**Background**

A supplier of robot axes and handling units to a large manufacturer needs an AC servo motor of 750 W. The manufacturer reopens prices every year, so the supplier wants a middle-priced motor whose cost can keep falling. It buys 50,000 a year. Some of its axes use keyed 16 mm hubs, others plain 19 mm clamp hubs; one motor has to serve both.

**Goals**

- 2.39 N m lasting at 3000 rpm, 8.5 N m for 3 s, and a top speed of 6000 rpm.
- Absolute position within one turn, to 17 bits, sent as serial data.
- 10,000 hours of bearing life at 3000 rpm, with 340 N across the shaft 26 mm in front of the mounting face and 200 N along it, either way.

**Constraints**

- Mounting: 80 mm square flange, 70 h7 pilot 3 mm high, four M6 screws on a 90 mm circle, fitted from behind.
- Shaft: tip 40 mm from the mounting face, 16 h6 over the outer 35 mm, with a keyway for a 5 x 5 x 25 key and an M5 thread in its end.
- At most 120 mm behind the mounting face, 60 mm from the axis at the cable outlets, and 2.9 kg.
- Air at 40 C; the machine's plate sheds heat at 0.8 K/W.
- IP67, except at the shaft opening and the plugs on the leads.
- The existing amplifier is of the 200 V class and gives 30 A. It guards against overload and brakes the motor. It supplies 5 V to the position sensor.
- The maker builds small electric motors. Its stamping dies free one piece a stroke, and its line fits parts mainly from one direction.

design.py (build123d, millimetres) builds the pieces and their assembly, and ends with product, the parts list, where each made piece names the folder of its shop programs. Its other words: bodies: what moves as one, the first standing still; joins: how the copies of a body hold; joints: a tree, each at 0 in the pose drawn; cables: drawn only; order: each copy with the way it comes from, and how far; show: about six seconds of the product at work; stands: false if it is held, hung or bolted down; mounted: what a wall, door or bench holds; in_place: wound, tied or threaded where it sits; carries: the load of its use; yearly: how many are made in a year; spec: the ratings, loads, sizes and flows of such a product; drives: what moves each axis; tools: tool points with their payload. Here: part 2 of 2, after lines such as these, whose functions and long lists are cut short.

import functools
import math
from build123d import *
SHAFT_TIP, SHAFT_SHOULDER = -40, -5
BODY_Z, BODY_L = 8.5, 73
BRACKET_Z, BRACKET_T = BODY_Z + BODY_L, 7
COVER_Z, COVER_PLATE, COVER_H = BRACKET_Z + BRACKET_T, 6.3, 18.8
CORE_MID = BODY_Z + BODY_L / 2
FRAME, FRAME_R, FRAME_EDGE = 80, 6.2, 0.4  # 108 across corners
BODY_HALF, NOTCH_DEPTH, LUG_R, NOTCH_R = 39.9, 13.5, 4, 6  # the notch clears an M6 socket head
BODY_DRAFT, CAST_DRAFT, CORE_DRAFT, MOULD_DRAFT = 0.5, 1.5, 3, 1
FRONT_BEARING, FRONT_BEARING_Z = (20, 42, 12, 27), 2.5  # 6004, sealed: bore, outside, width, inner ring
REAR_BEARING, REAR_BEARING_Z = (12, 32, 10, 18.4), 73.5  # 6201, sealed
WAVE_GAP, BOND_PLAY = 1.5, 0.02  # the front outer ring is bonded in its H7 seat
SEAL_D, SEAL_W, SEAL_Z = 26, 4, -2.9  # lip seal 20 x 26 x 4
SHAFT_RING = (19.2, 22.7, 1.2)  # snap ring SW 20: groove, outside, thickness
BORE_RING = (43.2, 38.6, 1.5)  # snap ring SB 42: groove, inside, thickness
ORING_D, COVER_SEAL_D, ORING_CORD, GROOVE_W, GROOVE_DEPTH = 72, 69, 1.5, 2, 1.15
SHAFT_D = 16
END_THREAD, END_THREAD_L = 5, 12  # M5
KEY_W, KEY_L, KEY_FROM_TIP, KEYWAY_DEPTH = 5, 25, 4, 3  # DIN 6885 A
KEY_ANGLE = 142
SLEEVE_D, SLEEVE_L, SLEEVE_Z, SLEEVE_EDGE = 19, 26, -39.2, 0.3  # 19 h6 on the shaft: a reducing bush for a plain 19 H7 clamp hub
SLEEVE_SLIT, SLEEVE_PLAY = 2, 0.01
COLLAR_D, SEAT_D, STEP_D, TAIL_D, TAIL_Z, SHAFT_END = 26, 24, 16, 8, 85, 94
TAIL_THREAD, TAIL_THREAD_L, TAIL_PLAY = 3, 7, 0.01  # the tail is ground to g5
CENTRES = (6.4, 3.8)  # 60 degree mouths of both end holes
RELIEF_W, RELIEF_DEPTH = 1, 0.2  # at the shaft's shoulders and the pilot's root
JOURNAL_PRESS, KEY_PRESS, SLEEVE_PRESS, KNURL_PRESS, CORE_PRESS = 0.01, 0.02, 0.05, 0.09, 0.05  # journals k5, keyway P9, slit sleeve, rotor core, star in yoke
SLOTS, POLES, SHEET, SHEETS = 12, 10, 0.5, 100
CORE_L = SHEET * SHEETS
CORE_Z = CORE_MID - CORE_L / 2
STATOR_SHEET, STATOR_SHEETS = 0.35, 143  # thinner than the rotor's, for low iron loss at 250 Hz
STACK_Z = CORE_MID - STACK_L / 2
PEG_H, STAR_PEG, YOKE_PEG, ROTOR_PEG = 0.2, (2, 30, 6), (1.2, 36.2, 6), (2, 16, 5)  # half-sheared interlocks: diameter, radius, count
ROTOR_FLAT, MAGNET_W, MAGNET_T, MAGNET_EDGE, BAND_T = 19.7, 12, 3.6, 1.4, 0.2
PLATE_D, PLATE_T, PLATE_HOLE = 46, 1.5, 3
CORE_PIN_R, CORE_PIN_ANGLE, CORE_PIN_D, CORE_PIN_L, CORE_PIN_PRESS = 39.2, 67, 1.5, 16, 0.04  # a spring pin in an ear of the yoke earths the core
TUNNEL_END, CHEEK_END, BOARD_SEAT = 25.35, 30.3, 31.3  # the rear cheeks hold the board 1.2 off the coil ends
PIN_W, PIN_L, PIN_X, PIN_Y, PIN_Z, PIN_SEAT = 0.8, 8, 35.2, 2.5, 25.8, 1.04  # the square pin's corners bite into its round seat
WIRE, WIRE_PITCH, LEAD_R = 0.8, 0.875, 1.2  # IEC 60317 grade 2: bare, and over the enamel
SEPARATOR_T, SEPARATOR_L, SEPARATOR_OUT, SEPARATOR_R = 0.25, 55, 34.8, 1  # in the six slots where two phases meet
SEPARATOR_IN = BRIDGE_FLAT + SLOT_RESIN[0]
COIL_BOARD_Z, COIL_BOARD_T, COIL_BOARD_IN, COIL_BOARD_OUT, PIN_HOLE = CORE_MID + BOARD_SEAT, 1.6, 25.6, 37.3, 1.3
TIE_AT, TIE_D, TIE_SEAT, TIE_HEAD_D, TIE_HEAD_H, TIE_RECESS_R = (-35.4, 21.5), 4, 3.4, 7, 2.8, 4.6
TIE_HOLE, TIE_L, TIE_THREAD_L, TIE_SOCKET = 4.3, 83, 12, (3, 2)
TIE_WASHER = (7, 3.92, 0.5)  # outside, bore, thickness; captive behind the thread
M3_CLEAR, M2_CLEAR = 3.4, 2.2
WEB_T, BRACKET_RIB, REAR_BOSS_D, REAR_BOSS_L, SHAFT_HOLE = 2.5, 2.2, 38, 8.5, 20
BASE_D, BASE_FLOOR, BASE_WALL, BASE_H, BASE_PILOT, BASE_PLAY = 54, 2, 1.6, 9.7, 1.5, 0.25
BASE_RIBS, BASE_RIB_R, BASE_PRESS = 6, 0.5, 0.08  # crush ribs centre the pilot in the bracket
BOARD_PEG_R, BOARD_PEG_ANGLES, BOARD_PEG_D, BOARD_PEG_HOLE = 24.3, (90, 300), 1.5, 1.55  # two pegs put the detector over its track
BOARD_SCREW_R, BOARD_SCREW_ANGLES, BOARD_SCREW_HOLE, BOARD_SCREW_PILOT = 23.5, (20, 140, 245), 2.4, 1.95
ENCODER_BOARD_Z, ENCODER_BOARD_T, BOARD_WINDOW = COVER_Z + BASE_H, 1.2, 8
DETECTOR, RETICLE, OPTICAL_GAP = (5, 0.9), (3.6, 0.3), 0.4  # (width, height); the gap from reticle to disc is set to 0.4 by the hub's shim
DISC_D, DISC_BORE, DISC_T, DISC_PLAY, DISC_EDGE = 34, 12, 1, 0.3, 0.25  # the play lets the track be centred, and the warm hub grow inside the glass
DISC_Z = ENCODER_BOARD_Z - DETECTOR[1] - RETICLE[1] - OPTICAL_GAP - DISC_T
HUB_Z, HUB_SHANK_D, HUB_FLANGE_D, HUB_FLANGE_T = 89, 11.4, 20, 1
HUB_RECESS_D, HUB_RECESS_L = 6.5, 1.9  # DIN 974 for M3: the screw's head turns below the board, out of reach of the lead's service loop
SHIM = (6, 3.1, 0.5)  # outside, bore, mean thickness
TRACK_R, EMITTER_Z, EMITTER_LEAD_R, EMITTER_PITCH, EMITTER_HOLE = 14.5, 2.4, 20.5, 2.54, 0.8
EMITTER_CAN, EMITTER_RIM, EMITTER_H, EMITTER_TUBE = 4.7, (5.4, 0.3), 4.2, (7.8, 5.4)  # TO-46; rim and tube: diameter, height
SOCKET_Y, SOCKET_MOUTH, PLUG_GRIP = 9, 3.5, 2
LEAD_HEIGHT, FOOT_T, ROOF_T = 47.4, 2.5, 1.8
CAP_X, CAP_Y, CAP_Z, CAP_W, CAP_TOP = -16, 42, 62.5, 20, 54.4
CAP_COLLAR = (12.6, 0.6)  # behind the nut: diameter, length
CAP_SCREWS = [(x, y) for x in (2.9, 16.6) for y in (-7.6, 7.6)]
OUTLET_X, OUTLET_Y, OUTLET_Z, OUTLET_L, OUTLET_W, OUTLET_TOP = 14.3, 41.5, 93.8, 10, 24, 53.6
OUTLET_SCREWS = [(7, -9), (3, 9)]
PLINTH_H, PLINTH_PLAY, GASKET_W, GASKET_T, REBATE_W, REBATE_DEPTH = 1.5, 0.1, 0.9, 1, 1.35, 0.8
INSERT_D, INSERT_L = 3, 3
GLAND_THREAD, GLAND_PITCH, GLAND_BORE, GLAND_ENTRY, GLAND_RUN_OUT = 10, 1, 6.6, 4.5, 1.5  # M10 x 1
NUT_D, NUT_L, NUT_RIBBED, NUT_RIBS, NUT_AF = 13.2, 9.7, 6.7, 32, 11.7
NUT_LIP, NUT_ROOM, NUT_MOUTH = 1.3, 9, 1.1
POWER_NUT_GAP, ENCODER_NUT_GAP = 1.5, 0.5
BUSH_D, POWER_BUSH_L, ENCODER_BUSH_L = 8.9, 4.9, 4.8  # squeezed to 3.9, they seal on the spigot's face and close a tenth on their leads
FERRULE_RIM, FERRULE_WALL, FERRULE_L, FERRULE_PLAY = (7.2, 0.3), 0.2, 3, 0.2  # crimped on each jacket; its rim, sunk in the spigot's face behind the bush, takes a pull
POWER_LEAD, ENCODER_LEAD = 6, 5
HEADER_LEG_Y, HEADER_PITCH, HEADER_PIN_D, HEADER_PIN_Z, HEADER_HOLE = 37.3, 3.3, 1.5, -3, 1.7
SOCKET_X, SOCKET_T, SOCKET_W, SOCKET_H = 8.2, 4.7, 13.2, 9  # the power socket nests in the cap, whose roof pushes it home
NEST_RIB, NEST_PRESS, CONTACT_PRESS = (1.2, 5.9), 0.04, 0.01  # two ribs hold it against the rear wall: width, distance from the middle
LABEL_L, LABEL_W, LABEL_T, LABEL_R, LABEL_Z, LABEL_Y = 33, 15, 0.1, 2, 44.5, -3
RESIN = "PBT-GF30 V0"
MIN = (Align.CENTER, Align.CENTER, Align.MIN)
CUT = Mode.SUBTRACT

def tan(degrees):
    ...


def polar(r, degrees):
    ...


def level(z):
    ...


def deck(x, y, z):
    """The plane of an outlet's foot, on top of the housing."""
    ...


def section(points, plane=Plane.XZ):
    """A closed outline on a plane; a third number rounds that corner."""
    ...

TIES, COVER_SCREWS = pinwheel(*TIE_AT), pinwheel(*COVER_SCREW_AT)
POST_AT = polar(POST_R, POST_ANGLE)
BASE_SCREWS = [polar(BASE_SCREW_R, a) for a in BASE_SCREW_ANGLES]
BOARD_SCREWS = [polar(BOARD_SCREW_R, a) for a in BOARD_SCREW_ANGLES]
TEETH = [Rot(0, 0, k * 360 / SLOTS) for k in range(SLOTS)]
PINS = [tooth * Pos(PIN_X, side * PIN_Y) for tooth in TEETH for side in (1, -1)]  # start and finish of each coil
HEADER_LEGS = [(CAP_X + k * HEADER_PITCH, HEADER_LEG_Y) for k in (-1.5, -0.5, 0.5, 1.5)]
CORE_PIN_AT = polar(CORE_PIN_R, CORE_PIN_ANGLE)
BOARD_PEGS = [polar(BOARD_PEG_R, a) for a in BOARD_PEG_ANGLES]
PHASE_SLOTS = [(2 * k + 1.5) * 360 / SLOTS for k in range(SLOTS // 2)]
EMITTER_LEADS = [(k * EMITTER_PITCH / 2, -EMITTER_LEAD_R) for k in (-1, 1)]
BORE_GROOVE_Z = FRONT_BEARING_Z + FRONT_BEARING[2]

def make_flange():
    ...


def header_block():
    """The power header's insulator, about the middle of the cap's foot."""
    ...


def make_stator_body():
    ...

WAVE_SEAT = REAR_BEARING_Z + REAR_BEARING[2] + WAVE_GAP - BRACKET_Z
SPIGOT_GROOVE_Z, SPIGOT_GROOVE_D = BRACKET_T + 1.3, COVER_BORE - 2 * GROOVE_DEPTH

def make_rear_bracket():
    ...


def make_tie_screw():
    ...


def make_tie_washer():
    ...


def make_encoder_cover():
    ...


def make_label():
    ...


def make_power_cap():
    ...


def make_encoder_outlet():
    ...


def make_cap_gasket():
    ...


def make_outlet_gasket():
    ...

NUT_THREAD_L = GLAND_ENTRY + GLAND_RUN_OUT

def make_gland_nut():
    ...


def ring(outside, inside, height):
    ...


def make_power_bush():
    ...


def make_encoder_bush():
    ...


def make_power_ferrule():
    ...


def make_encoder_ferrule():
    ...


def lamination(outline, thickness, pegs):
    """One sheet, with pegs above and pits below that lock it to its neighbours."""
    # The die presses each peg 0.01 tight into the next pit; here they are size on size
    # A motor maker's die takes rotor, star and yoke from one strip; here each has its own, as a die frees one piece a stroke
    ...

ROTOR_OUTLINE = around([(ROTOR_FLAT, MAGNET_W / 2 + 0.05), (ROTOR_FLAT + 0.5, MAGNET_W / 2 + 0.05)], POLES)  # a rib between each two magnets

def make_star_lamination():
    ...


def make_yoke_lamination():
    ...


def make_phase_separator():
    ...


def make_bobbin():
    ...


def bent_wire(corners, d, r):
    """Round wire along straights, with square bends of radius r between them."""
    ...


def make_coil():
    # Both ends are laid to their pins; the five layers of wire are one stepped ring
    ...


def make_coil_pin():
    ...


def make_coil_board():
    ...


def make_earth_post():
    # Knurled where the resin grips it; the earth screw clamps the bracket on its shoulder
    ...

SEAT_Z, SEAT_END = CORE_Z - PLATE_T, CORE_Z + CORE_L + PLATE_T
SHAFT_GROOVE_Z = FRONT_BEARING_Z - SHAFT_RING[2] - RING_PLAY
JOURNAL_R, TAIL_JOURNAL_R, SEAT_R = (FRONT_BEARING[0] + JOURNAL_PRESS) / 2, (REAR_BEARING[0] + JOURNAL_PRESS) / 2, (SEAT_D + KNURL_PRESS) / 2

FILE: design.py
SHAFT_FRONT = [(SHAFT_D / 2 - 0.5, SHAFT_TIP), (SHAFT_D / 2, SHAFT_TIP + 0.5), (SHAFT_D / 2, SHAFT_SHOULDER), (JOURNAL_R - 0.5, SHAFT_SHOULDER), (JOURNAL_R, SHAFT_SHOULDER + 0.8),
               (JOURNAL_R, BORE_GROOVE_Z), (COLLAR_D / 2, BORE_GROOVE_Z), (COLLAR_D / 2, SEAT_Z)]
TAIL_R = (TAIL_D - TAIL_PLAY) / 2
SHAFT_REAR = [(TAIL_R - 0.4, SHAFT_END), (TAIL_R, SHAFT_END - 0.4), (TAIL_R, TAIL_Z), (TAIL_JOURNAL_R - 0.5, TAIL_Z), (TAIL_JOURNAL_R, TAIL_Z - 0.8), (TAIL_JOURNAL_R, REAR_BEARING_Z),
              (STEP_D / 2, REAR_BEARING_Z), (STEP_D / 2, SEAT_END + 1), (SEAT_R - 0.5, SEAT_END + 1), (SEAT_R, SEAT_END + 0.2), (SEAT_R, SEAT_Z)]
FRONT_GROOVES = [(SHAFT_D - 2 * RELIEF_DEPTH, SHAFT_SHOULDER - RELIEF_W, SHAFT_SHOULDER), (SHAFT_RING[0], SHAFT_GROOVE_Z, FRONT_BEARING_Z),
                 (FRONT_BEARING[0] - 2 * RELIEF_DEPTH, BORE_GROOVE_Z - RELIEF_W, BORE_GROOVE_Z)]  # diameter, from, to
REAR_GROOVES = [(TAIL_D - 2 * RELIEF_DEPTH, TAIL_Z, TAIL_Z + RELIEF_W), (REAR_BEARING[0] - 2 * RELIEF_DEPTH, REAR_BEARING_Z, REAR_BEARING_Z + RELIEF_W), (SEAT_D - 2 * RELIEF_DEPTH, SEAT_Z, SEAT_Z + RELIEF_W)]
KEY_Z = SHAFT_TIP + KEY_FROM_TIP + KEY_L / 2
KEY_SEAT = Plane((SHAFT_D / 2 - KEYWAY_DEPTH, 0, KEY_Z), x_dir=(0, 0, 1), z_dir=(1, 0, 0))
END_DRILL_L, TAIL_DRILL_L = END_THREAD_L + 3, TAIL_THREAD_L + 2


def make_shaft():
    with BuildPart() as p:
        revolve(section([(0, SHAFT_TIP), *SHAFT_FRONT, *SHAFT_REAR[::-1], (0, SHAFT_END)]), Axis.Z)
        for d, start, end in FRONT_GROOVES + REAR_GROOVES:
            with BuildSketch(level(start)):
                Circle(COLLAR_D)
                Circle(d / 2, mode=CUT)
            extrude(amount=end - start, mode=CUT)
        with Locations(level(SHAFT_TIP).reverse()):
            CounterSinkHole(END_THREAD / 2, CENTRES[0] / 2, END_THREAD_L, 60)
            Hole(4.2 / 2, END_DRILL_L)
        with Locations(level(SHAFT_END)):
            CounterSinkHole(TAIL_THREAD / 2, CENTRES[1] / 2, TAIL_THREAD_L, 60)
            Hole(2.5 / 2, TAIL_DRILL_L)
        with BuildSketch(KEY_SEAT):
            SlotOverall(KEY_L, KEY_W - KEY_PRESS)
        extrude(amount=KEY_W, mode=CUT)
    return p.part


# The slit sleeve opens by SLEEVE_PRESS on the shaft and keeps its wall: 18.94 as made, 18.99 as fitted
SLEEVE_OUT, SLEEVE_BORE = SLEEVE_D - SLEEVE_PLAY - SLEEVE_PRESS, SHAFT_D - SLEEVE_PRESS


def make_sleeve():
    with BuildPart() as p:
        add(ring(SLEEVE_OUT, SLEEVE_BORE, SLEEVE_L))
        chamfer(p.edges().filter_by(GeomType.CIRCLE), SLEEVE_EDGE)
        Box(SLEEVE_D, SLEEVE_SLIT, SLEEVE_L, align=(Align.MAX, Align.CENTER, Align.MIN), mode=CUT)  # opposite the keyway
    return p.part


def make_rotor_lamination():
    with BuildSketch() as s:
        add(section(ROTOR_OUTLINE, Plane.XY))
        Circle(SEAT_D / 2, mode=CUT)
    return lamination(s.sketch, SHEET, ROTOR_PEG)


def make_balance_plate():
    with BuildPart() as p:
        with BuildSketch():
            Circle(PLATE_D / 2)
            Circle(SEAT_D / 2, mode=CUT)
            with PolarLocations(ROTOR_PEG[1], ROTOR_PEG[2]):
                Circle(PLATE_HOLE / 2, mode=CUT)  # clear the pegs and take balancing putty
        extrude(amount=PLATE_T)
    return p.part


# ================================================================ Encoder


def crush_rib():
    with BuildPart() as p:
        revolve(section([(0, 0.3 - BASE_PILOT), (BASE_RIB_R - 0.25, 0.3 - BASE_PILOT), (BASE_RIB_R, 0.7 - BASE_PILOT), (BASE_RIB_R, 0), (0, 0)]), Axis.Z)
    return p.part


@functools.cache
def make_encoder_base():
    out, hole, pilot = BASE_D / 2, SHAFT_HOLE / 2 - 1.5, (SHAFT_HOLE - BASE_PLAY) / 2
    with BuildPart() as p:
        revolve(section([(hole, -BASE_PILOT), (pilot - 0.3, -BASE_PILOT), (pilot, 0.3 - BASE_PILOT), (pilot, 0), (out, 0), (out - 0.15, BASE_H), (out - BASE_WALL, BASE_H),
                         (out - BASE_WALL - 0.15, BASE_FLOOR, 0.5), (hole + 0.1, BASE_FLOOR)]), Axis.Z)
        with PolarLocations((SHAFT_HOLE + BASE_PRESS) / 2 - BASE_RIB_R, BASE_RIBS):
            add(crush_rib())
        with BuildSketch(level(1)):
            with Locations(*BOARD_SCREWS):
                Circle(2.6)
            with Locations(*BOARD_PEGS):
                Circle(1.7)
        extrude(amount=BASE_H - 1, taper=MOULD_DRAFT)
        with Locations(*[(x, y, BASE_H) for x, y in BOARD_PEGS]):
            Cylinder(BOARD_PEG_D / 2, ENCODER_BOARD_T + 0.4, align=MIN)
        chamfer(p.edges().group_by(Axis.Z)[-1], 0.3)
        with BuildSketch(level(BASE_H)):
            with Locations(*BOARD_SCREWS):
                Circle(BOARD_SCREW_PILOT / 2)
        extrude(amount=-7, taper=0.5, mode=CUT)
        # Tube for the emitter, and a slot for its leads
        with BuildSketch(level(1)):
            with Locations((0, -TRACK_R)):
                Circle(EMITTER_TUBE[0] / 2)
        extrude(amount=EMITTER_TUBE[1] - 1, taper=MOULD_DRAFT)
        with Locations((0, -TRACK_R)):
            Cylinder(EMITTER_RIM[0] / 2 + 0.1, EMITTER_Z + EMITTER_RIM[1], align=MIN, mode=CUT)
            Cylinder(EMITTER_CAN / 2 + 0.05, BASE_H, align=MIN, mode=CUT)
        with Locations((0, -TRACK_R)):
            Box(3.4, EMITTER_LEAD_R - TRACK_R + 1, BASE_FLOOR, align=(Align.CENTER, Align.MAX, Align.MIN), mode=CUT)
        with Locations(*BASE_SCREWS):
            Cylinder(M3_CLEAR / 2, BASE_FLOOR, align=MIN, mode=CUT)
    return p.part


# The disc's patterned face lies on the hub's flange; bore, spigot and flange are cut in one chucking
HUB_R, HUB_BORE_L, HUB_SEAT = (DISC_BORE - DISC_PLAY) / 2, SHAFT_END + SHIM[2] - HUB_Z, DISC_Z + DISC_T - HUB_Z
HUB_L = HUB_SEAT + HUB_FLANGE_T
HUB_OUTSIDE = [(HUB_SHANK_D / 2 - 0.3, 0), (HUB_SHANK_D / 2, 0.3), (HUB_SHANK_D / 2, HUB_SEAT - DISC_T - 1), (HUB_R, HUB_SEAT - DISC_T - 0.3), (HUB_R, HUB_SEAT), (HUB_FLANGE_D / 2, HUB_SEAT)]


def make_encoder_hub():
    with BuildPart() as p:
        revolve(section([(TAIL_D / 2 + 0.3, 0), *HUB_OUTSIDE, (HUB_FLANGE_D / 2, HUB_L), (M3_CLEAR / 2, HUB_L), (M3_CLEAR / 2, HUB_BORE_L), (TAIL_D / 2, HUB_BORE_L), (TAIL_D / 2, 0.3)]), Axis.Z)
        with Locations(level(HUB_L)):
            Hole(HUB_RECESS_D / 2, HUB_RECESS_L)
    return p.part


def make_encoder_board():
    with BuildPart() as p:
        with BuildSketch():
            Circle(BASE_D / 2)
            Circle(BOARD_WINDOW / 2, mode=CUT)  # the hub's screw is reached through it
            with Locations(*BOARD_SCREWS):
                Circle(BOARD_SCREW_HOLE / 2, mode=CUT)
            with Locations(*EMITTER_LEADS):
                Circle(EMITTER_HOLE / 2, mode=CUT)
            with Locations(*BOARD_PEGS):
                Circle(BOARD_PEG_HOLE / 2, mode=CUT)
        extrude(amount=ENCODER_BOARD_T)
    return p.part


# ================================================================ Bought parts


def make_front_inner_ring():
    return ring(FRONT_BEARING[3], FRONT_BEARING[0], FRONT_BEARING[2])


def make_front_outer_ring():
    return ring(FRONT_BEARING[1], FRONT_BEARING[3] + 0.6, FRONT_BEARING[2])


def make_rear_inner_ring():
    return ring(REAR_BEARING[3], REAR_BEARING[0], REAR_BEARING[2])


def make_rear_outer_ring():
    return ring(REAR_BEARING[1], REAR_BEARING[3] + 0.6, REAR_BEARING[2])


def snap_ring(a, b, thickness):
    with BuildPart() as p:
        add(ring(max(a, b), min(a, b), thickness))
        Box(FRAME, 2.5, thickness, align=(Align.MIN, Align.CENTER, Align.MIN), mode=CUT)
    return p.part


def make_shaft_ring():
    return snap_ring(*SHAFT_RING)


def make_bore_ring():
    return snap_ring(*BORE_RING)


def make_wave_washer():
    """Three waves, drawn 0.2 into the bearing that they press."""
    strip, rise = 0.35, WAVE_GAP + 0.2 - 0.35
    rims = [Edge.make_spline([Vector(*polar(r, a), rise * (1 - math.cos(math.radians(3 * a))) / 2) for a in range(0, 360, 10)], periodic=True) for r in (12.7, 15.7)]
    with BuildPart() as p:
        add(Solid.extrude(Face.make_surface_from_curves(*rims), (0, 0, strip)))
    return p.part


def make_lip_seal():
    out = SEAL_D / 2
    with BuildPart() as p:
        revolve(section([(JOURNAL_R + 0.3, 0), (out, 0), (out, SEAL_W), (out - 1, SEAL_W), (out - 1, 1.2), (JOURNAL_R + 1.1, 1.2), (JOURNAL_R + 0.7, 2.9), (JOURNAL_R, 2.6)]), Axis.Z)
    return p.part


def make_o_ring(bore=ORING_D):
    with BuildPart() as p:
        Torus((bore + ORING_CORD) / 2, ORING_CORD / 2)
    return p.part


def make_magnet():
    with BuildPart() as p:
        with BuildSketch():
            with BuildLine():
                Polyline((MAGNET_EDGE, MAGNET_W / 2), (0, MAGNET_W / 2), (0, -MAGNET_W / 2), (MAGNET_EDGE, -MAGNET_W / 2))
                ThreePointArc((MAGNET_EDGE, -MAGNET_W / 2), (MAGNET_T, 0), (MAGNET_EDGE, MAGNET_W / 2))
            make_face()
        extrude(amount=CORE_L)
    return p.part


def make_magnet_band():
    inside = 2 * (ROTOR_FLAT + MAGNET_T)
    return ring(inside + 2 * BAND_T, inside, CORE_L)  # the tape runs straight from crown to crown; here it is a round tube


def make_core_pin():
    return ring(CORE_PIN_D + CORE_PIN_PRESS, 0.9, CORE_PIN_L)


def make_code_disc():
    with BuildPart() as p:
        add(ring(DISC_D, DISC_BORE, DISC_T))
        chamfer(p.edges().filter_by(GeomType.CIRCLE), DISC_EDGE)
    return p.part


def make_hub_shim():
    return ring(*SHIM)


def make_detector():
    """It hangs under the board, with its slit mask bonded on its window."""
    with BuildPart() as p:
        Box(DETECTOR[0], *DETECTOR, align=(Align.CENTER, Align.CENTER, Align.MAX))
        with Locations((0, 0, -DETECTOR[1])):
            Box(RETICLE[0], *RETICLE, align=(Align.CENTER, Align.CENTER, Align.MAX))
    return p.part


def make_emitter():
    """An infrared diode under a collimating lens, with its leads formed to reach the board."""
    reach, low, top = TRACK_R - EMITTER_LEAD_R, 1.2 - EMITTER_Z, BASE_H + ENCODER_BOARD_T + 0.8 - EMITTER_Z
    can, (rim_d, rim_t) = EMITTER_CAN / 2, EMITTER_RIM
    with BuildPart() as p:
        revolve(section([(0, 0), (rim_d / 2, 0), (rim_d / 2, rim_t), (can, rim_t), (can, EMITTER_H - 1), (can - 0.3, EMITTER_H - 1), (1, EMITTER_H, 2), (0, EMITTER_H)]), Axis.Z)
        for x, _ in EMITTER_LEADS:
            add(bent_wire([(x, 0, 0.2), (x, 0, low), (x, reach, low), (x, reach, top)], 0.5, 0.6))
    return p.part


def make_header_pin():
    """Round wire, bent from the coil board up into the socket."""
    tip, leg = CAP_Y + PLINTH_H + 5, PIN_Z + PIN_L - BOARD_SEAT
    return bent_wire([(0, HEADER_LEG_Y, leg), (0, HEADER_LEG_Y, HEADER_PIN_Z), (0, tip, HEADER_PIN_Z)], HEADER_PIN_D, LEAD_R)


def make_power_header():
    with BuildPart() as p:
        add(header_block())
        with Locations((HEADER_PITCH, CAP_Y + PLINTH_H, HEADER_PIN_Z)):
            Box(0.6, 3, 2, align=(Align.CENTER, Align.MIN, Align.CENTER))  # key
        with GridLocations(HEADER_PITCH, 0, 4, 1):
            add(make_header_pin(), mode=CUT)
    return p.part


SOCKET_FRONT = CAP_Z + SOCKET_X


def make_power_socket():
    with BuildPart() as p:
        with Locations((0, CAP_Y + PLINTH_H, SOCKET_FRONT - COIL_BOARD_Z)):
            Box(SOCKET_W, SOCKET_H, SOCKET_T, align=(Align.CENTER, Align.MIN, Align.MIN))
        chamfer(p.edges().filter_by(Axis.Y).group_by(Axis.Z)[-1], 0.8)
        chamfer(p.edges().group_by(Axis.Y)[-1], 0.4)
        add(make_power_header(), mode=CUT)
        with Locations(*[Plane((x - CAP_X, CAP_Y + PLINTH_H, HEADER_PIN_Z), z_dir=(0, -1, 0)) for x, _ in HEADER_LEGS]):
            CounterSinkHole((HEADER_PIN_D - CONTACT_PRESS) / 2, HEADER_PIN_D / 2 + 0.35, 5.5, 60)  # sprung contacts grip the pins
    return p.part


def make_encoder_socket():
    with BuildPart() as p:  # Molex Pico-Clasp, 5 ways, side entry
        with Locations((0, SOCKET_MOUTH)):
            Box(7, 5.35, 4.2, align=(Align.CENTER, Align.MAX, Align.MIN))
        with Locations((0, SOCKET_MOUTH, 0.7)):
            Box(5.8, 4, 2.8, align=(Align.CENTER, Align.MAX, Align.MIN), mode=CUT)
    return p.part


def make_encoder_plug():
    with BuildPart() as p:
        with Locations((0, SOCKET_MOUTH, 0.7)):
            Box(5.84, 4, 2.8, align=(Align.CENTER, Align.MAX, Align.MIN))  # inner lock
        with Locations((0, SOCKET_MOUTH, 0.5)):
            Box(6.2, PLUG_GRIP, 3.2, align=(Align.CENTER, Align.MIN, Align.MIN))
    return p.part


def lead_plug(length, width, height, columns, rows, pitch):
    """A keyed, latching plug at the end of a lead; x runs from the lead to the contacts"""
    with BuildPart() as p:
        extrude(section([(0, -4), (8, -width / 2), (length - 9, -width / 2), (length - 9, width / 2), (8, width / 2), (0, 4)], Plane.XY), amount=height, dir=(0, 0, 1))
        fillet(p.edges().filter_by(Axis.Z), 1)
        with BuildSketch(Plane.YZ.offset(length - 9).shift_origin((length - 9, 0, height / 2))):
            with GridLocations(pitch, pitch, columns, rows):
                RectangleRounded(pitch - 0.7, pitch - 0.7, 0.8)
                Circle(pitch / 4, mode=CUT)
        extrude(amount=9)
        extrude(section([(length - 15, height), (length - 15, height + 2.6), (length - 3, height + 2.6), (length - 3, height + 1.4), (length - 12, height + 1.4), (length - 12, height)]), amount=2, both=True)
    return p.part


POWER_PLUG_H, SIGNAL_PLUG_H = 8, 11


def make_power_plug():
    return lead_plug(36, 27, POWER_PLUG_H, 4, 1, 6.35)


def make_signal_plug():
    return lead_plug(32, 15, SIGNAL_PLUG_H, 3, 2, 4.2)


TIE_SPAN = (POWER_LEAD + ENCODER_LEAD) / 2


def make_cable_tie():
    """Round the power lead, at the origin, and the encoder lead beside it along x."""
    def loop(grow):
        with BuildSketch() as s:
            Circle(POWER_LEAD / 2 + grow)
            with Locations((TIE_SPAN, 0)):
                Circle(ENCODER_LEAD / 2 + grow)
            with BuildLine():
                lean = math.degrees(math.acos((POWER_LEAD - ENCODER_LEAD) / 2 / TIE_SPAN))
                (a, b), (c, d) = polar(POWER_LEAD / 2 + grow, lean), polar(ENCODER_LEAD / 2 + grow, lean)
                Polyline((a, -b), (TIE_SPAN + c, -d), (TIE_SPAN + c, d), (a, b), close=True)
            make_face()
        return s.sketch

    with BuildPart() as p:
        extrude(loop(1), amount=1.7, both=True)
        with Locations(Location((TIE_SPAN + 4.6, -2.8, 0), (0, 0, -30))):
            Box(5, 4.6, 5.6)
            with Locations((0.4, -0.6, 0)):
                Box(1, 4.6, 3.4)  # the cut tail
        extrude(loop(0), amount=3, both=True, mode=CUT)
    return p.part


def pan_screw(d, length, head_d, head_h, washer=None):
    with BuildPart() as p:
        seat = 0
        if washer:  # captive
            seat = washer[1]
            Cylinder(washer[0] / 2, seat, align=MIN)
        revolve(section([(0, seat - length), (0.38 * d, seat - length), (d / 2, seat - length + 0.12 * d), (d / 2, seat), (head_d / 2, seat), (head_d / 2, seat + head_h, 0.55 * head_h), (0, seat + head_h)]), Axis.Z)
        with Locations((0, 0, seat + head_h)):
            Box(0.55 * head_d, 0.22 * d, 1.2 * head_h, mode=CUT)
            Box(0.22 * d, 0.55 * head_d, 1.2 * head_h, mode=CUT)
    return p.part


def make_m3_screw():
    return pan_screw(3, 8, 5.6, 2.4)


def make_hub_screw():
    return pan_screw(3, 6, 5.6, 2.4)


def make_earth_screw():
    return pan_screw(3, 5, 5.6, 2.4, washer=(6, 0.5))


def make_cover_screw():
    return pan_screw(3, 14, 5.6, 2.4, washer=(6, 1.3))


def make_outlet_screw():
    return pan_screw(2, 6, 3.5, 1.4, washer=(4.3, 0.5))


def make_board_screw():
    return pan_screw(2.2, 6.5, 4.2, 1.8)


def make_insert():
    with BuildPart() as p:
        with Locations((0, 0, -INSERT_L)):
            add(ring(INSERT_D, 2, INSERT_L))
    return p.part


# ================================================================ Places

AXIS_Z = FRAME / 2
MOTOR = Plane((0, 0, AXIS_Z), x_dir=(0, 1, 0), z_dir=(1, 0, 0)).location
ROTOR = MOTOR * Rot(0, 0, KEY_ANGLE)


def at(z, x=0, y=0):
    return MOTOR * Pos(x, y, z)


def turning(z):
    return ROTOR * Pos(0, 0, z)


CAP = MOTOR * deck(CAP_X, CAP_Y, CAP_Z).location
OUTLET = MOTOR * deck(OUTLET_X, OUTLET_Y, OUTLET_Z).location
POWER_NUT_Z, ENCODER_NUT_Z = CAP_Z - POWER_NUT_GAP, OUTLET_Z - ENCODER_NUT_GAP
POWER_GLAND = at(POWER_NUT_Z, CAP_X, LEAD_HEIGHT) * Rot(180, 0, 0)
ENCODER_GLAND = at(ENCODER_NUT_Z, OUTLET_X, LEAD_HEIGHT) * Rot(180, 0, 0)
FERRULE_SEAT, BUSH_MID = GLAND_ENTRY - FERRULE_RIM[1], (GLAND_ENTRY + NUT_L - NUT_LIP) / 2
GASKET_SEAT = Pos(0, 0, (REBATE_DEPTH - GASKET_T) / 2)
SEPARATOR_SEAT = Plane(((SEPARATOR_IN + SEPARATOR_OUT) / 2, -SEPARATOR_T / 2, 0), x_dir=(0, 0, 1), z_dir=(0, 1, 0)).location
ENCODER_TOP = ENCODER_BOARD_Z + ENCODER_BOARD_T
LABEL_SEAT = at(LABEL_Z) * Pos(-BODY_HALF + (BRACKET_Z - LABEL_Z) * tan(BODY_DRAFT), LABEL_Y) * Rot(0, -90 - BODY_DRAFT, 0)

# The leads run side by side through two ties: x of each plane points to the encoder lead, z along the leads
CABLE_TIES = [Plane((-26.4, 11.5, 88), x_dir=(0.43, 0.54, 0.72), z_dir=(-0.67, 0.73, -0.15)), Plane((-33, 100, 44), x_dir=(-0.15, 0.71, 0.69), z_dir=(0.68, 0.58, -0.45))]
POWER_PLUG, SIGNAL_PLUG = Location((108, 92, 0), (0, 0, -20)), Location((135, 128, 0), (0, 0, -35))

if __name__ == "__main__":
    star, yoke, rotor_sheet = make_star_lamination(), make_yoke_lamination(), make_rotor_lamination()
    bobbin, coil, pin, magnet, plate = make_bobbin(), make_coil(), make_coil_pin(), make_magnet(), make_balance_plate()
    header_pin, separator, tie_washer = make_header_pin(), make_phase_separator(), make_tie_washer()
    tie_screw, m3_screw, cover_screw, outlet_screw, board_screw = make_tie_screw(), make_m3_screw(), make_cover_screw(), make_outlet_screw(), make_board_screw()
    o_ring, insert, nut, label, cable_tie = make_o_ring(), make_insert(), make_gland_nut(), make_label(), make_cable_tie()
    outlet_screws = [CAP * Pos(x, y) for x, y in CAP_SCREWS] + [OUTLET * Pos(x, y) for x, y in OUTLET_SCREWS]
    assembly = Compound(children=[
        at(0) * make_flange(),  # Flange-1
        at(BODY_Z) * make_stator_body(),  # Stator body-1
        at(BRACKET_Z) * make_rear_bracket(),  # Rear bracket-1
        at(COVER_Z) * make_encoder_cover(),  # Encoder cover-1
        *[at(BRACKET_Z + TIE_SEAT + TIE_WASHER[2], x, y) * tie_screw for x, y in TIES],  # Tie screw
        *[at(BRACKET_Z + TIE_SEAT, x, y) * tie_washer for x, y in TIES],  # Tie washer
        *[at(COVER_Z + COVER_PLATE, x, y) * cover_screw for x, y in COVER_SCREWS],  # Cover screw
        *[at(z) * o_ring for z in (BODY_Z + GROOVE_DEPTH / 2, BRACKET_Z - GROOVE_DEPTH / 2)],  # Body seal
        at(BRACKET_Z + SPIGOT_GROOVE_Z + GROOVE_W / 2) * make_o_ring(COVER_SEAL_D),  # Cover seal-1
        *[place * label for place in (LABEL_SEAT, MOTOR * Rot(0, 0, 180) * MOTOR.inverse() * LABEL_SEAT)],  # Label
        *[at(STACK_Z + k * STATOR_SHEET) * star for k in range(STATOR_SHEETS)],  # Star lamination
        *[at(STACK_Z + k * STATOR_SHEET) * yoke for k in range(STATOR_SHEETS)],  # Yoke lamination
        *[at(CORE_MID) * tooth * bobbin for tooth in TEETH],  # Bobbin
        *[at(CORE_MID) * tooth * coil for tooth in TEETH],  # Coil
        *[at(CORE_MID + PIN_Z) * place * pin for place in PINS],  # Coil pin
        *[at(CORE_MID) * Rot(0, 0, a) * SEPARATOR_SEAT * separator for a in PHASE_SLOTS],  # Phase separator
        at(CORE_MID + PIN_Z + PIN_L - CORE_PIN_L, *CORE_PIN_AT) * make_core_pin(),  # Core pin-1
        at(COIL_BOARD_Z) * make_coil_board(),  # Coil board-1
        at(COIL_BOARD_Z, CAP_X) * make_power_header(),  # Power header-1
        *[at(COIL_BOARD_Z, x) * header_pin for x, _ in HEADER_LEGS],  # Header pin
        at(COIL_BOARD_Z, CAP_X) * make_power_socket(),  # Power socket-1
        at(COIL_BOARD_Z, *POST_AT) * make_earth_post(),  # Earth post-1
        at(BRACKET_Z + WEB_T, *POST_AT) * make_earth_screw(),  # Earth screw-1
        turning(0) * make_shaft(),  # Shaft-1
        turning(SLEEVE_Z) * make_sleeve(),  # Sleeve-1
        *[turning(CORE_Z + k * SHEET) * rotor_sheet for k in range(SHEETS)],  # Rotor lamination
        *[turning(z) * plate for z in (SEAT_Z, SEAT_END - PLATE_T)],  # Balance plate
        *[turning(CORE_Z) * place * magnet for place in PolarLocations(ROTOR_FLAT, POLES)],  # Magnet
        turning(CORE_Z) * make_magnet_band(),  # Magnet band-1
        turning(FRONT_BEARING_Z) * make_front_inner_ring(),  # Front inner ring-1
        at(FRONT_BEARING_Z) * make_front_outer_ring(),  # Front outer ring-1
        turning(REAR_BEARING_Z) * make_rear_inner_ring(),  # Rear inner ring-1
        at(REAR_BEARING_Z) * make_rear_outer_ring(),  # Rear outer ring-1
        turning(FRONT_BEARING_Z - SHAFT_RING[2]) * make_shaft_ring(),  # Shaft ring-1
        at(BORE_GROOVE_Z) * make_bore_ring(),  # Bore ring-1

        at(BRACKET_Z + WAVE_SEAT) * Rot(180, 0, 0) * make_wave_washer(),  # Wave washer-1
        at(SEAL_Z) * make_lip_seal(),  # Lip seal-1
        at(COVER_Z) * make_encoder_base(),  # Encoder base-1
        *[at(COVER_Z + BASE_FLOOR, x, y) * m3_screw for x, y in BASE_SCREWS],  # Base screw
        at(COVER_Z + EMITTER_Z, 0, -TRACK_R) * make_emitter(),  # Emitter-1
        turning(SHAFT_END) * make_hub_shim(),  # Hub shim-1
        turning(HUB_Z) * make_encoder_hub(),  # Encoder hub-1
        turning(DISC_Z) * make_code_disc(),  # Code disc-1
        turning(HUB_Z + HUB_L - HUB_RECESS_L) * make_hub_screw(),  # Hub screw-1
        at(ENCODER_BOARD_Z) * make_encoder_board(),  # Encoder board-1
        at(ENCODER_BOARD_Z, 0, -TRACK_R) * make_detector(),  # Detector-1
        *[at(ENCODER_TOP, x, y) * board_screw for x, y in BOARD_SCREWS],  # Board screw
        at(ENCODER_TOP, OUTLET_X, SOCKET_Y) * make_encoder_socket(),  # Encoder socket-1
        at(ENCODER_TOP, OUTLET_X, SOCKET_Y) * make_encoder_plug(),  # Encoder plug-1
        CAP * make_power_cap(),  # Power cap-1
        CAP * GASKET_SEAT * make_cap_gasket(),  # Cap gasket-1
        OUTLET * make_encoder_outlet(),  # Encoder outlet-1
        OUTLET * GASKET_SEAT * make_outlet_gasket(),  # Outlet gasket-1
        *[place * insert for place in outlet_screws],  # Insert
        *[place * Pos(0, 0, FOOT_T) * outlet_screw for place in outlet_screws],  # Outlet screw
        *[gland * nut for gland in (POWER_GLAND, ENCODER_GLAND)],  # Gland nut
        POWER_GLAND * Pos(0, 0, FERRULE_SEAT) * make_power_ferrule(),  # Power ferrule-1
        ENCODER_GLAND * Pos(0, 0, FERRULE_SEAT) * make_encoder_ferrule(),  # Encoder ferrule-1
        POWER_GLAND * Pos(0, 0, BUSH_MID - POWER_BUSH_L / 2) * make_power_bush(),  # Power bush-1
        ENCODER_GLAND * Pos(0, 0, BUSH_MID - ENCODER_BUSH_L / 2) * make_encoder_bush(),  # Encoder bush-1
        *[plane.location * cable_tie for plane in CABLE_TIES],  # Cable tie
        POWER_PLUG * make_power_plug(),  # Power plug-1
        SIGNAL_PLUG * make_signal_plug(),  # Signal plug-1
    ])


# ================================================================ Product

REARWARD, FORWARD, UP, DOWN = [1, 0, 0], [-1, 0, 0], [0, 0, 1], [0, 0, -1]
BLACK = "#1c1c1e plastic"
HEADER = "right-angle pin header, 4 ways, 1.5 mm round pins, 300 V 20 A"


def copies(name, count, first=1):
    return [f"{name}-{k}" for k in range(first, first + count)]


def world(x, y, z):
    """A point of the motor's section in the product's frame."""
    return [z, x, AXIS_Z + y]


def outward(degrees):
    return [0, *polar(1, degrees)]


def made(folder, material, finish, **more):
    return {"folder": folder, "material": material, "finish": finish, **more}


def bought(name, material, finish, grams, **more):
    return {"bought": name, "material": material, "finish": finish, "grams": grams, **more}


def thread(male, d, pitch, start, end):
    return {"male": male, "d": d, "pitch": pitch, "from": list(start), "to": list(end)}


def spigot_thread(foot_y, gap, shoulder=0):
    return [thread(True, GLAND_THREAD, GLAND_PITCH, (-gap - GLAND_ENTRY, 0, LEAD_HEIGHT - foot_y), (-shoulder - GLAND_RUN_OUT, 0, LEAD_HEIGHT - foot_y))]


def put(names, way=REARWARD, travel=20):
    return {"put": [names] if isinstance(names, str) else names, "from": way, "travel": travel}


def stack(name, names):
    return {"group": name, "steps": [{"put": names[:1]}, *[put(n, travel=2) for n in names[1:]]]}


def cable(d, finish, points):
    """A cable through points; one without a direction of its own heads from its neighbour to the next."""
    spots = [Vector(p[0] if len(p) == 2 else p) for p in points]
    ways = [Vector(p[1]) if len(p) == 2 else (spots[k] - spots[k - 1]).normalized() + (spots[k + 1] - spots[k]).normalized() for k, p in enumerate(points)]
    return {"d": d, "finish": finish, "through": [["stator", list(s), list(w.normalized())] for s, w in zip(spots, ways)]}


def in_tie(k, offset):
    return CABLE_TIES[k].from_local_coords((offset, 0, 0)), CABLE_TIES[k].z_dir


def into_plug(plug, height):
    plane = Plane(plug)
    return [(plane.from_local_coords((x, 0, height / 2)), plane.x_dir) for x in (-8, 0)]


STARS, YOKES, ROTOR_SHEETS = copies("Star lamination", STATOR_SHEETS), copies("Yoke lamination", STATOR_SHEETS), copies("Rotor lamination", SHEETS)
MAGNETS, COIL_PINS, HEADER_PINS = copies("Magnet", POLES), copies("Coil pin", 2 * SLOTS), copies("Header pin", 4)
POWER_JACKET, ENCODER_JACKET = CAP_Z, OUTLET_Z - 1.5  # where the jackets end, inside the glands
SEPARATORS, PINNED_YOKES = copies("Phase separator", SLOTS // 2), YOKES[-18:]
PLUG_BACK = SOCKET_Y + SOCKET_MOUTH + PLUG_GRIP

# The four cores fan out to the socket's row of contacts, in bends of three diameters
CORE_LAY, FAN_L = 1.13, 7.7
POWER_CORES = [cable(1.6, colour, [(world(leg, LEAD_HEIGHT, SOCKET_FRONT), FORWARD), *[(world(CAP_X + x, LEAD_HEIGHT + y, z), FORWARD) for z in (SOCKET_FRONT - FAN_L, POWER_JACKET)]])
               for colour, (leg, _), (x, y) in zip(("red plastic", "white plastic", "black plastic", "green plastic"), HEADER_LEGS, [polar(CORE_LAY, a) for a in (180, 90, 270, 0)])]
# The encoder's cores lie in a service loop under the dome, so the cover stands 70 mm off while they are plugged in: (x, y, height over the board, heading)
SERVICE_LOOP = [(OUTLET_X, PLUG_BACK, 2.1, 90), (8.5, 20.5, 3.5, 180), (-5, 8, 4, 270), (9, -5, 4, 0), (22.5, 8, 3.8, 90), (18.5, 18.5, 1.2, 130), (OUTLET_X, 27, 0.4, 90)]


def encoder_core(colour, k):
    loop = [(world(x + polar(k, heading - 90)[0], y + polar(k, heading - 90)[1], ENCODER_TOP + height), outward(heading)) for x, y, height, heading in SERVICE_LOOP]
    return cable(0.7, colour, [*loop, (world(OUTLET_X + k, LEAD_HEIGHT - 3.5, OUTLET_Z + OUTLET_L / 2 + 1), UP), (world(OUTLET_X + k, LEAD_HEIGHT, OUTLET_Z + OUTLET_L / 2 - 2.5), FORWARD),
                               (world(OUTLET_X + k, LEAD_HEIGHT, ENCODER_JACKET), FORWARD)])


ENCODER_CORES = [encoder_core(colour, k) for colour, k in zip(("red plastic", "black plastic", "brown plastic", "blue plastic", "grey plastic"), (-1.6, -0.8, 0, 0.8, 1.6))]
POWER_CABLE = cable(POWER_LEAD, "black rubber", [
    (world(CAP_X, LEAD_HEIGHT, POWER_JACKET), FORWARD), (world(CAP_X, LEAD_HEIGHT, POWER_NUT_Z - NUT_L), FORWARD), (29, -14, 89), (10, -11, 88.5), (-12, -1, 89.5), in_tie(0, 0),
    (-34.5, 24, 83), (-40.5, 43, 74), (-43, 66, 62.5), (-41.5, 85, 52), in_tie(1, 0), (-19, 105.5, 36), (-1, 109, 28), (18, 111, 21), (60, 109, 9), *into_plug(POWER_PLUG, POWER_PLUG_H)])
ENCODER_CABLE = cable(ENCODER_LEAD, "black rubber", [
    (world(OUTLET_X, LEAD_HEIGHT, ENCODER_JACKET), FORWARD), (world(OUTLET_X, LEAD_HEIGHT, ENCODER_NUT_Z - NUT_L), FORWARD), (68, 11, 87), (46, 5, 86), (20, -2, 88), (0, 0, 93.5), (-13, 6, 94), in_tie(0, TIE_SPAN),
    (-33, 27, 87.5), (-40, 44, 80), (-45, 66, 68), (-44, 87, 57), in_tie(1, TIE_SPAN), (-21, 117, 39), (-7, 132, 32.5), (12, 149, 27), (45, 160, 19), (85, 154, 10), *into_plug(SIGNAL_PLUG, SIGNAL_PLUG_H)])

product = {
    "name": "AC servo motor, 750 W, 80 mm frame",
    "yearly": 50000,
    "pieces": {
        "Flange": made("flange", "aluminium A380", "aluminium", threads=[thread(False, TIE_D, 0.7, (x, y, 0), (x, y, BODY_Z)) for x, y in TIES]),
        "Stator body": made("stator_body", "bakelite", "#101012 plastic"),
        "Rear bracket": made("rear_bracket", "aluminium A380", "aluminium"),
        "Encoder cover": made("encoder_cover", RESIN, BLACK),
        "Tie screw": made("tie_screw", "bolt steel 23MnB4", "zinc steel", threads=[thread(True, TIE_D, 0.7, (0, 0, TIE_THREAD_L - TIE_L), (0, 0, -TIE_L))]),
        "Label": made("label", "PET", "white plastic"),
        "Star lamination": made("star_lamination", "electrical steel M270-35A", "steel"),
        "Yoke lamination": made("yoke_lamination", "electrical steel M270-35A", "steel"),
        "Bobbin": made("bobbin", RESIN, "#e6dfc8 plastic"),
        "Phase separator": made("phase_separator", "PET", "#e6dfc8 plastic"),  # polyester film between fleeces (DMD, class F)
        "Coil pin": made("coil_pin", "brass C260", "tin"),
        "Coil board": made("coil_board", "FR4", "green plastic"),
        "Earth post": made("earth_post", "brass C360", "brass"),
        "Shaft": made("shaft", "steel C45", "polished steel"),
        "Sleeve": made("sleeve", "stainless steel 303", "polished steel"),
        "Rotor lamination": made("rotor_lamination", "electrical steel M400-50A", "steel"),
        "Balance plate": made("balance_plate", "stainless steel 304", "stainless steel"),
        "Encoder base": made("encoder_base", "PPS-GF40", BLACK),
        "Encoder hub": made("encoder_hub", "aluminium 6061-T6", "aluminium"),
        "Encoder board": made("encoder_board", "FR4", "green plastic"),
        "Power cap": made("power_cap", RESIN, BLACK, threads=spigot_thread(CAP_Y, POWER_NUT_GAP, CAP_COLLAR[1])),
        "Encoder outlet": made("encoder_outlet", RESIN, BLACK, threads=spigot_thread(OUTLET_Y, ENCODER_NUT_GAP)),
        "Gland nut": made("gland_nut", "PA6-GF30", BLACK, threads=[thread(False, GLAND_THREAD, GLAND_PITCH, (0, 0, NUT_MOUTH), (0, 0, NUT_THREAD_L))]),
        "Cap gasket": made("cap_gasket", "rubber FKM", "black rubber"),
        "Outlet gasket": made("outlet_gasket", "rubber NBR", "black rubber"),
        "Power bush": made("power_bush", "rubber FKM", "black rubber"),
        "Encoder bush": made("encoder_bush", "rubber NBR", "black rubber"),
        "Front inner ring": {"bought": "BEARING 6004"},
        "Front outer ring": {"bought": "BEARING 6004"},
        "Rear inner ring": {"bought": "BEARING 6201"},
        "Rear outer ring": {"bought": "BEARING 6201"},
        "Shaft ring": bought("snap ring SW 20, circlip for shafts", "spring steel", "blackened steel", 1, flexible=True),
        "Bore ring": bought("snap ring SB 42, circlip for bores", "spring steel", "blackened steel", 3.4, flexible=True),
        "Wave washer": bought("wave spring washer for a 32 mm bearing, 3 mm free, 60 N", "spring steel", "blackened steel", 0.8, flexible=True),
        "Lip seal": bought("radial shaft seal G 20x26x4 NBR", "rubber NBR", "black rubber", 1.5),
        "Body seal": {"bought": "ORING 72x1.5", "material": "rubber FKM"},
        "Cover seal": {"bought": "ORING 69x1.5", "material": "rubber FKM"},
        "Tie washer": bought("captive serrated conical spring washer for M4, 7 x 0.5, 0.9 high when free", "spring steel", "zinc steel", 0.1),
        "Core pin": bought("coiled spring pin ISO 8750 1.5x16, tinned", "spring steel", "tin", 0.15),
        "Hub shim": bought("shim DIN 988 3x6, chosen from 0.1 to 1.0 thick", "steel", "steel", 0.1),
        "Power ferrule": bought("flanged crimp ferrule for a 6 mm jacket", "brass", "tin", 0.13),
        "Encoder ferrule": bought("flanged crimp ferrule for a 5 mm jacket", "brass", "tin", 0.14),
        "Coil": bought("enamelled copper winding wire 0.8 mm, IEC 60317-13 grade 2 class 200, 3.9 m, wound in place to 30 turns", "copper", "copper", 18),  # the motor's maker winds it on the bobbin
        "Magnet": bought("neodymium rotor magnet N48SH 12x3.6x50, crowned", "NdFeB", "nickel", 13.1),
        "Magnet band": bought("glass banding tape 0.2 mm, resin-impregnated", "glass cloth", "#d9d2a6 plastic", 2.7),
        "Code disc": bought("glass code disc 34x12x1, 17-bit absolute", "glass", "clear", 2),
        "Emitter": bought("collimated infrared LED for encoders, TO-46 with lens, 850 nm 20 mA, 3 degrees, formed leads", "steel", "nickel", 0.3),
        "Detector": bought("17-bit optical encoder ASIC with slit reticle and LED regulator, QFN 5x5", "epoxy", BLACK, 0.1),  # made for the motor's maker
        "Power header": bought(HEADER, "PBT-GF30 V0", "white plastic", 0.5),
        "Header pin": bought(HEADER, "copper", "tin", 0.25),
        "Power socket": bought("keyed crimp socket, 4 ways, side entry, for 1.5 mm pins, 300 V 20 A", "PBT-GF30 V0", "white plastic", 1.5),
        "Encoder socket": bought("Molex Pico-Clasp socket 202396-0507, 5 ways", "PA6 V0", "#e6dfc8 plastic", 0.2),
        "Encoder plug": bought("Molex Pico-Clasp plug 501330-0500, 5 ways", "PA6 V0", "white plastic", 0.1),
        "Power plug": bought("latching plug, 4 ways, 6.35 mm pitch, 600 V 19 A", "PA6 V0", "white plastic", 9),
        "Signal plug": bought("latching plug, 6 ways, 4.2 mm pitch, 5 V", "PA6 V0", BLACK, 6),
        "Cable tie": bought("cable tie 3.4 mm", "PA6", BLACK, 0.3),
        "Cover screw": bought("pan head screw M3x14 with captive washers, JIS B 1188", "steel", "blackened steel", 1.2, threads=[thread(True, 3, 0.5, (0, 0, 0), (0, 0, -12.7))]),
        "Earth screw": bought("pan head screw M3x5 with captive toothed washer", "steel", "zinc steel", 0.8, threads=[thread(True, 3, 0.5, (0, 0, 0), (0, 0, -4.5))]),
        "Base screw": {"bought": "ISO7045 M3x8"},
        "Hub screw": {"bought": "ISO7045 M3x6"},
        "Board screw": {"bought": "TAPPING 2.2x6.5"},
        "Outlet screw": bought("pan head screw M2x6 with captive washer, JIS B 1188", "steel", "blackened steel", 0.3, threads=[thread(True, 2, 0.4, (0, 0, 0), (0, 0, -5.5))]),
        "Insert": {"bought": "INSERT M2x3"},
    },
    "bodies": {
        "stator": ["Flange-1"],
        "rotor": ["Shaft-1", "Sleeve-1", *ROTOR_SHEETS, *copies("Balance plate", 2), *MAGNETS, "Magnet band-1", "Front inner ring-1", "Rear inner ring-1", "Shaft ring-1",
                  "Hub shim-1", "Encoder hub-1", "Code disc-1", "Hub screw-1"],
    },
    "joins": [
        *[[star, yoke, "press"] for star, yoke in zip(STARS, YOKES)],
        *[["Stator body-1", n, "overmould"] for n in (*YOKES, *STARS, *copies("Bobbin", SLOTS), *copies("Coil", SLOTS), *SEPARATORS, *COIL_PINS, *HEADER_PINS,
                                                      "Core pin-1", "Coil board-1", "Power header-1", "Earth post-1", *copies("Insert", 4))],
        *[[f"Coil-{k}", f"Bobbin-{k}", "linked"] for k in range(1, SLOTS + 1)],
        *[[pin, f"{other}-{k // 2 + 1}", how] for k, pin in enumerate(COIL_PINS) for other, how in (("Bobbin", "press"), ("Coil", "solder"))],
        *[[n, "Coil board-1", "solder"] for n in (*COIL_PINS, *HEADER_PINS, "Core pin-1", "Earth post-1")],
        *[["Core pin-1", n, "press"] for n in PINNED_YOKES],
        *[["Power socket-1", n, "press"] for n in HEADER_PINS],
        *[[n, "Encoder cover-1", "press"] for n in copies("Insert", 2, 5)],
        *[[n, "Stator body-1", "glue"] for n in copies("Label", 2)],
        *[[n, "Shaft-1", "press"] for n in (*ROTOR_SHEETS, *copies("Balance plate", 2), "Front inner ring-1", "Rear inner ring-1")],
        ["Sleeve-1", "Shaft-1", "press"],  # slit, so it only springs on; the user's clamp hub shuts it, and with an M5 screw at 8 kN it carries 24 N m
        ["Front outer ring-1", "Flange-1", "glue"],  # retaining compound, so that thrust can't float the rotor toward the detector
        *[[n, plate, "glue"] for n in MAGNETS for plate in copies("Balance plate", 2)],  # the main bond is along the flat of the whole stack of sheets
        *[["Magnet band-1", n, "tie"] for n in MAGNETS],  # wound under tension and cured
        ["Lip seal-1", "Flange-1", "press"],
        ["Code disc-1", "Encoder hub-1", "glue"],  # an elastic UV glue on the hub's flange, none round the spigot; the track is centred under a microscope before it is cured
        ["Hub screw-1", "Shaft-1", "glue"],  # thread locker
        *[[n, "Rear bracket-1", "glue"] for n in copies("Base screw", 2)],  # thread locker
        ["Emitter-1", "Encoder base-1", "glue"],
        ["Emitter-1", "Encoder board-1", "solder"],
        *[[n, "Encoder board-1", "solder"] for n in ("Encoder socket-1", "Detector-1")],
        ["Encoder plug-1", "Encoder socket-1", "press"],
    ],
    "joints": [{"name": "shaft", "type": "hinge", "on": "stator", "moves": "rotor", "at": world(0, 0, 0), "axis": REARWARD}],
    # 120 turns and 0.54 ohm a phase; with the magnets at 105 C, 0.53 N m/A: 2.45 N m at 4.6 A and 8.6 N m at 17 A. 3000 rpm rated, 6000 at most
    # At the rating, in air of 40 C and on a plate of 0.8 K/W, 48 W in the copper and 17 W in the iron bring the winding to 121 C, the bracket to 104 C and the encoder board to 83 C
    "drives": [{"joint": "shaft", "by": [STARS[STATOR_SHEETS // 2], MAGNETS[0]], "rated": 2.39, "peak": 8.5, "speed": 36000, "brake": False}],
    "tools": [{"on": "Sleeve-1", "at": world(0, 0, SLEEVE_Z + SLEEVE_L / 2), "payload_kg": 34}],  # the rating is a pull of 340 N across the shaft, not a mass that turns with it
    # Supply, from a separate 30 A amplifier, which also holds the fuses, current limit, overload trip, dynamic brake and torque-off:
    #   U, V, W  200 V, 4.6 A lasting, 17 A for 3 s: power plug (19 A), power lead, socket and header (20 A), coil board, 12 coils in star
    #   earth    green core, header, coil board; from there by the core pin to the laminations, and by the earth post and screw to the bracket,
    #            then by four plated tie screws, without locker, to the flange; their serrated spring washers bite into the bracket and follow 0.4 of creep
    #   5 V, 0 V 0.1 A: signal plug, encoder lead, encoder plug, encoder board; a 3.3 V regulator feeds processor and detector, which regulates the emitter
    #   D+, D-   RS-485 position data from the board's transceiver, by the same lead; its shield ends on the board
    # There is no brake, fan or stop button. The amplifier's overload model guards the winding, and the processor reports the encoder's temperature.
    "cables": [POWER_CABLE, ENCODER_CABLE, *POWER_CORES, *ENCODER_CORES],
    "order": [
        stack("star", STARS),
        stack("yoke", YOKES),
        stack("rotor core", ROTOR_SHEETS),
        *[{"group": f"pole {k}", "steps": [{"put": [f"Bobbin-{k}"]}, put(COIL_PINS[2 * k - 2:2 * k], travel=6), {"put": [f"Coil-{k}"], "in_place": "wound"}]} for k in range(1, SLOTS + 1)],
        {"group": "coil board", "steps": [{"put": ["Coil board-1"]}, put(["Power header-1", *HEADER_PINS], FORWARD, 6), put("Earth post-1", travel=6)]},
        {"group": "stator", "steps": [
            {"put": ["@star"]},
            *[put(f"@pole {k + 1}", outward(k * 360 / SLOTS), 14) for k in range(SLOTS)],
            put("@yoke", FORWARD, 60),
            put(SEPARATORS, travel=62),
            put("Core pin-1", travel=10),
            put("@coil board", travel=10),
            put(copies("Insert", 4), UP, 6),  # they stand on pins of the mould
            put("Stator body-1", travel=80),  # it is moulded round all of these, not slid on
            put("Body seal-1", FORWARD, 5),
            put("Body seal-2", travel=5)]},
        {"group": "rotor", "steps": [
            {"put": ["Shaft-1"]},
            put("Balance plate-1", travel=80),
            put("@rotor core", travel=80),
            put("Balance plate-2", travel=30),
            *[put(n, outward(KEY_ANGLE + k * 360 / POLES), 6) for k, n in enumerate(MAGNETS)],
            {"put": ["Magnet band-1"], "in_place": "wound"},
            put(["Rear inner ring-1", "Rear outer ring-1"], travel=25),
            put("Sleeve-1", FORWARD, 30)]},  # the anvil bears on the shaft's tail; front bearing, snap ring and seal later pass over the sleeve
        {"group": "bracket", "steps": [{"put": ["Rear bracket-1"]}, put("Wave washer-1", FORWARD, 16), {"put": ["Cover seal-1"], "from": REARWARD, "travel": 6}]},
        {"group": "encoder base", "steps": [{"put": ["Encoder base-1"]}, put("Emitter-1", FORWARD, 16)]},
        {"group": "code wheel", "steps": [{"put": ["Encoder hub-1"]}, put("Code disc-1", FORWARD, 10)]},
        {"group": "encoder board", "steps": [{"put": ["Encoder board-1"]}, put("Encoder socket-1", travel=5), put("Detector-1", FORWARD, 5)]},
        *[{"group": f"tie {k}", "steps": [{"put": [f"Tie screw-{k}"]}, put(f"Tie washer-{k}", FORWARD, TIE_L + 2)]} for k in range(1, len(TIES) + 1)],
        {"group": "cap", "steps": [{"put": ["Power cap-1"]}, put("Power socket-1", DOWN, 12)]},
        {"group": "cover", "steps": [{"put": ["Encoder cover-1"]}, put(copies("Insert", 2, 5), UP, 6)]},
        {"put": ["Flange-1"]},
        put(["Front inner ring-1", "Front outer ring-1"]),
        put("Bore ring-1", travel=6),
        put("@rotor", travel=62),
        put("Shaft ring-1", FORWARD, 45),
        put("Lip seal-1", FORWARD, 45),
        put("@stator", travel=90),  # with heat-conducting paste in its cup; its peg enters the flange
        put("@bracket", travel=25),  # it only seats with its hole over the earth post
        *[put(f"@tie {k}", travel=90) for k in range(1, len(TIES) + 1)],
        put("Earth screw-1", travel=12),
        put("@encoder base", travel=10),
        put(copies("Base screw", 2), travel=18),
        put("Hub shim-1", travel=8),  # chosen by the height of the base's rim over the shaft's end
        put("@code wheel", travel=12),
        put("Hub screw-1", travel=14),
        put("@encoder board", travel=6),
        put(copies("Board screw", 3), travel=10),
        # Direct current now locks the rotor; the processor stores that angle as its zero, and a turn against a master encoder gives its table of errors.
        # Each lead comes made up, with its nut, bush, ferrule, outlet and both plugs on it;
        # the encoder's plug goes down the cover's chimney first. Here these pieces come one by one
        put("Encoder plug-1", UP, 8),
        put("@cover", travel=20),
        put(copies("Cover screw", 4), travel=20),
        put(["Cap gasket-1", "Outlet gasket-1"], UP, 12),
        put("@cap", UP, 14),
        put("Encoder outlet-1", UP, 14),
        put(copies("Outlet screw", 6), UP, 16),
        put(["Power ferrule-1", "Encoder ferrule-1"], FORWARD, 6),
        put(["Power bush-1", "Encoder bush-1"], FORWARD, 6),
        put(copies("Gland nut", 2), FORWARD, 12),
        put("Label-1", [0, -1, 0], 5),
        put("Label-2", [0, 1, 0], 5),
        put(["Power plug-1", "Signal plug-1"], UP, 15),
        {"put": copies("Cable tie", 2), "in_place": "tied"},
    ],
    "show": [{"move": {"shaft": 180}, "seconds": 1}, {"move": {"shaft": 90}, "seconds": 0.7}, {"move": {"shaft": 360}, "seconds": 1.3}, {"move": {"shaft": 1440}, "seconds": 3, "steady": True}],
    "carries": [{"on": ["Sleeve-1"], "newtons": 340}],
    "stands": False,
    "mounted": ["Flange-1"],
    "spec": {
        "grams": 2600, "volts": 200, "watts": 750,  # the volts are the amplifier's, between two phases; the watts are at the shaft
        "ip": 67,  # but for the shaft's seal and the plugs
        "mates": [["Flange-1", "PCD 90"], ["Shaft-1", "M5"]],
        "loads": [{"joint": "shaft", "newton_metres": 8.5}, {"on": "Shaft-1", "newtons": 200, "way": REARWARD, "at": world(0, 0, SHAFT_TIP)}],
    },
}
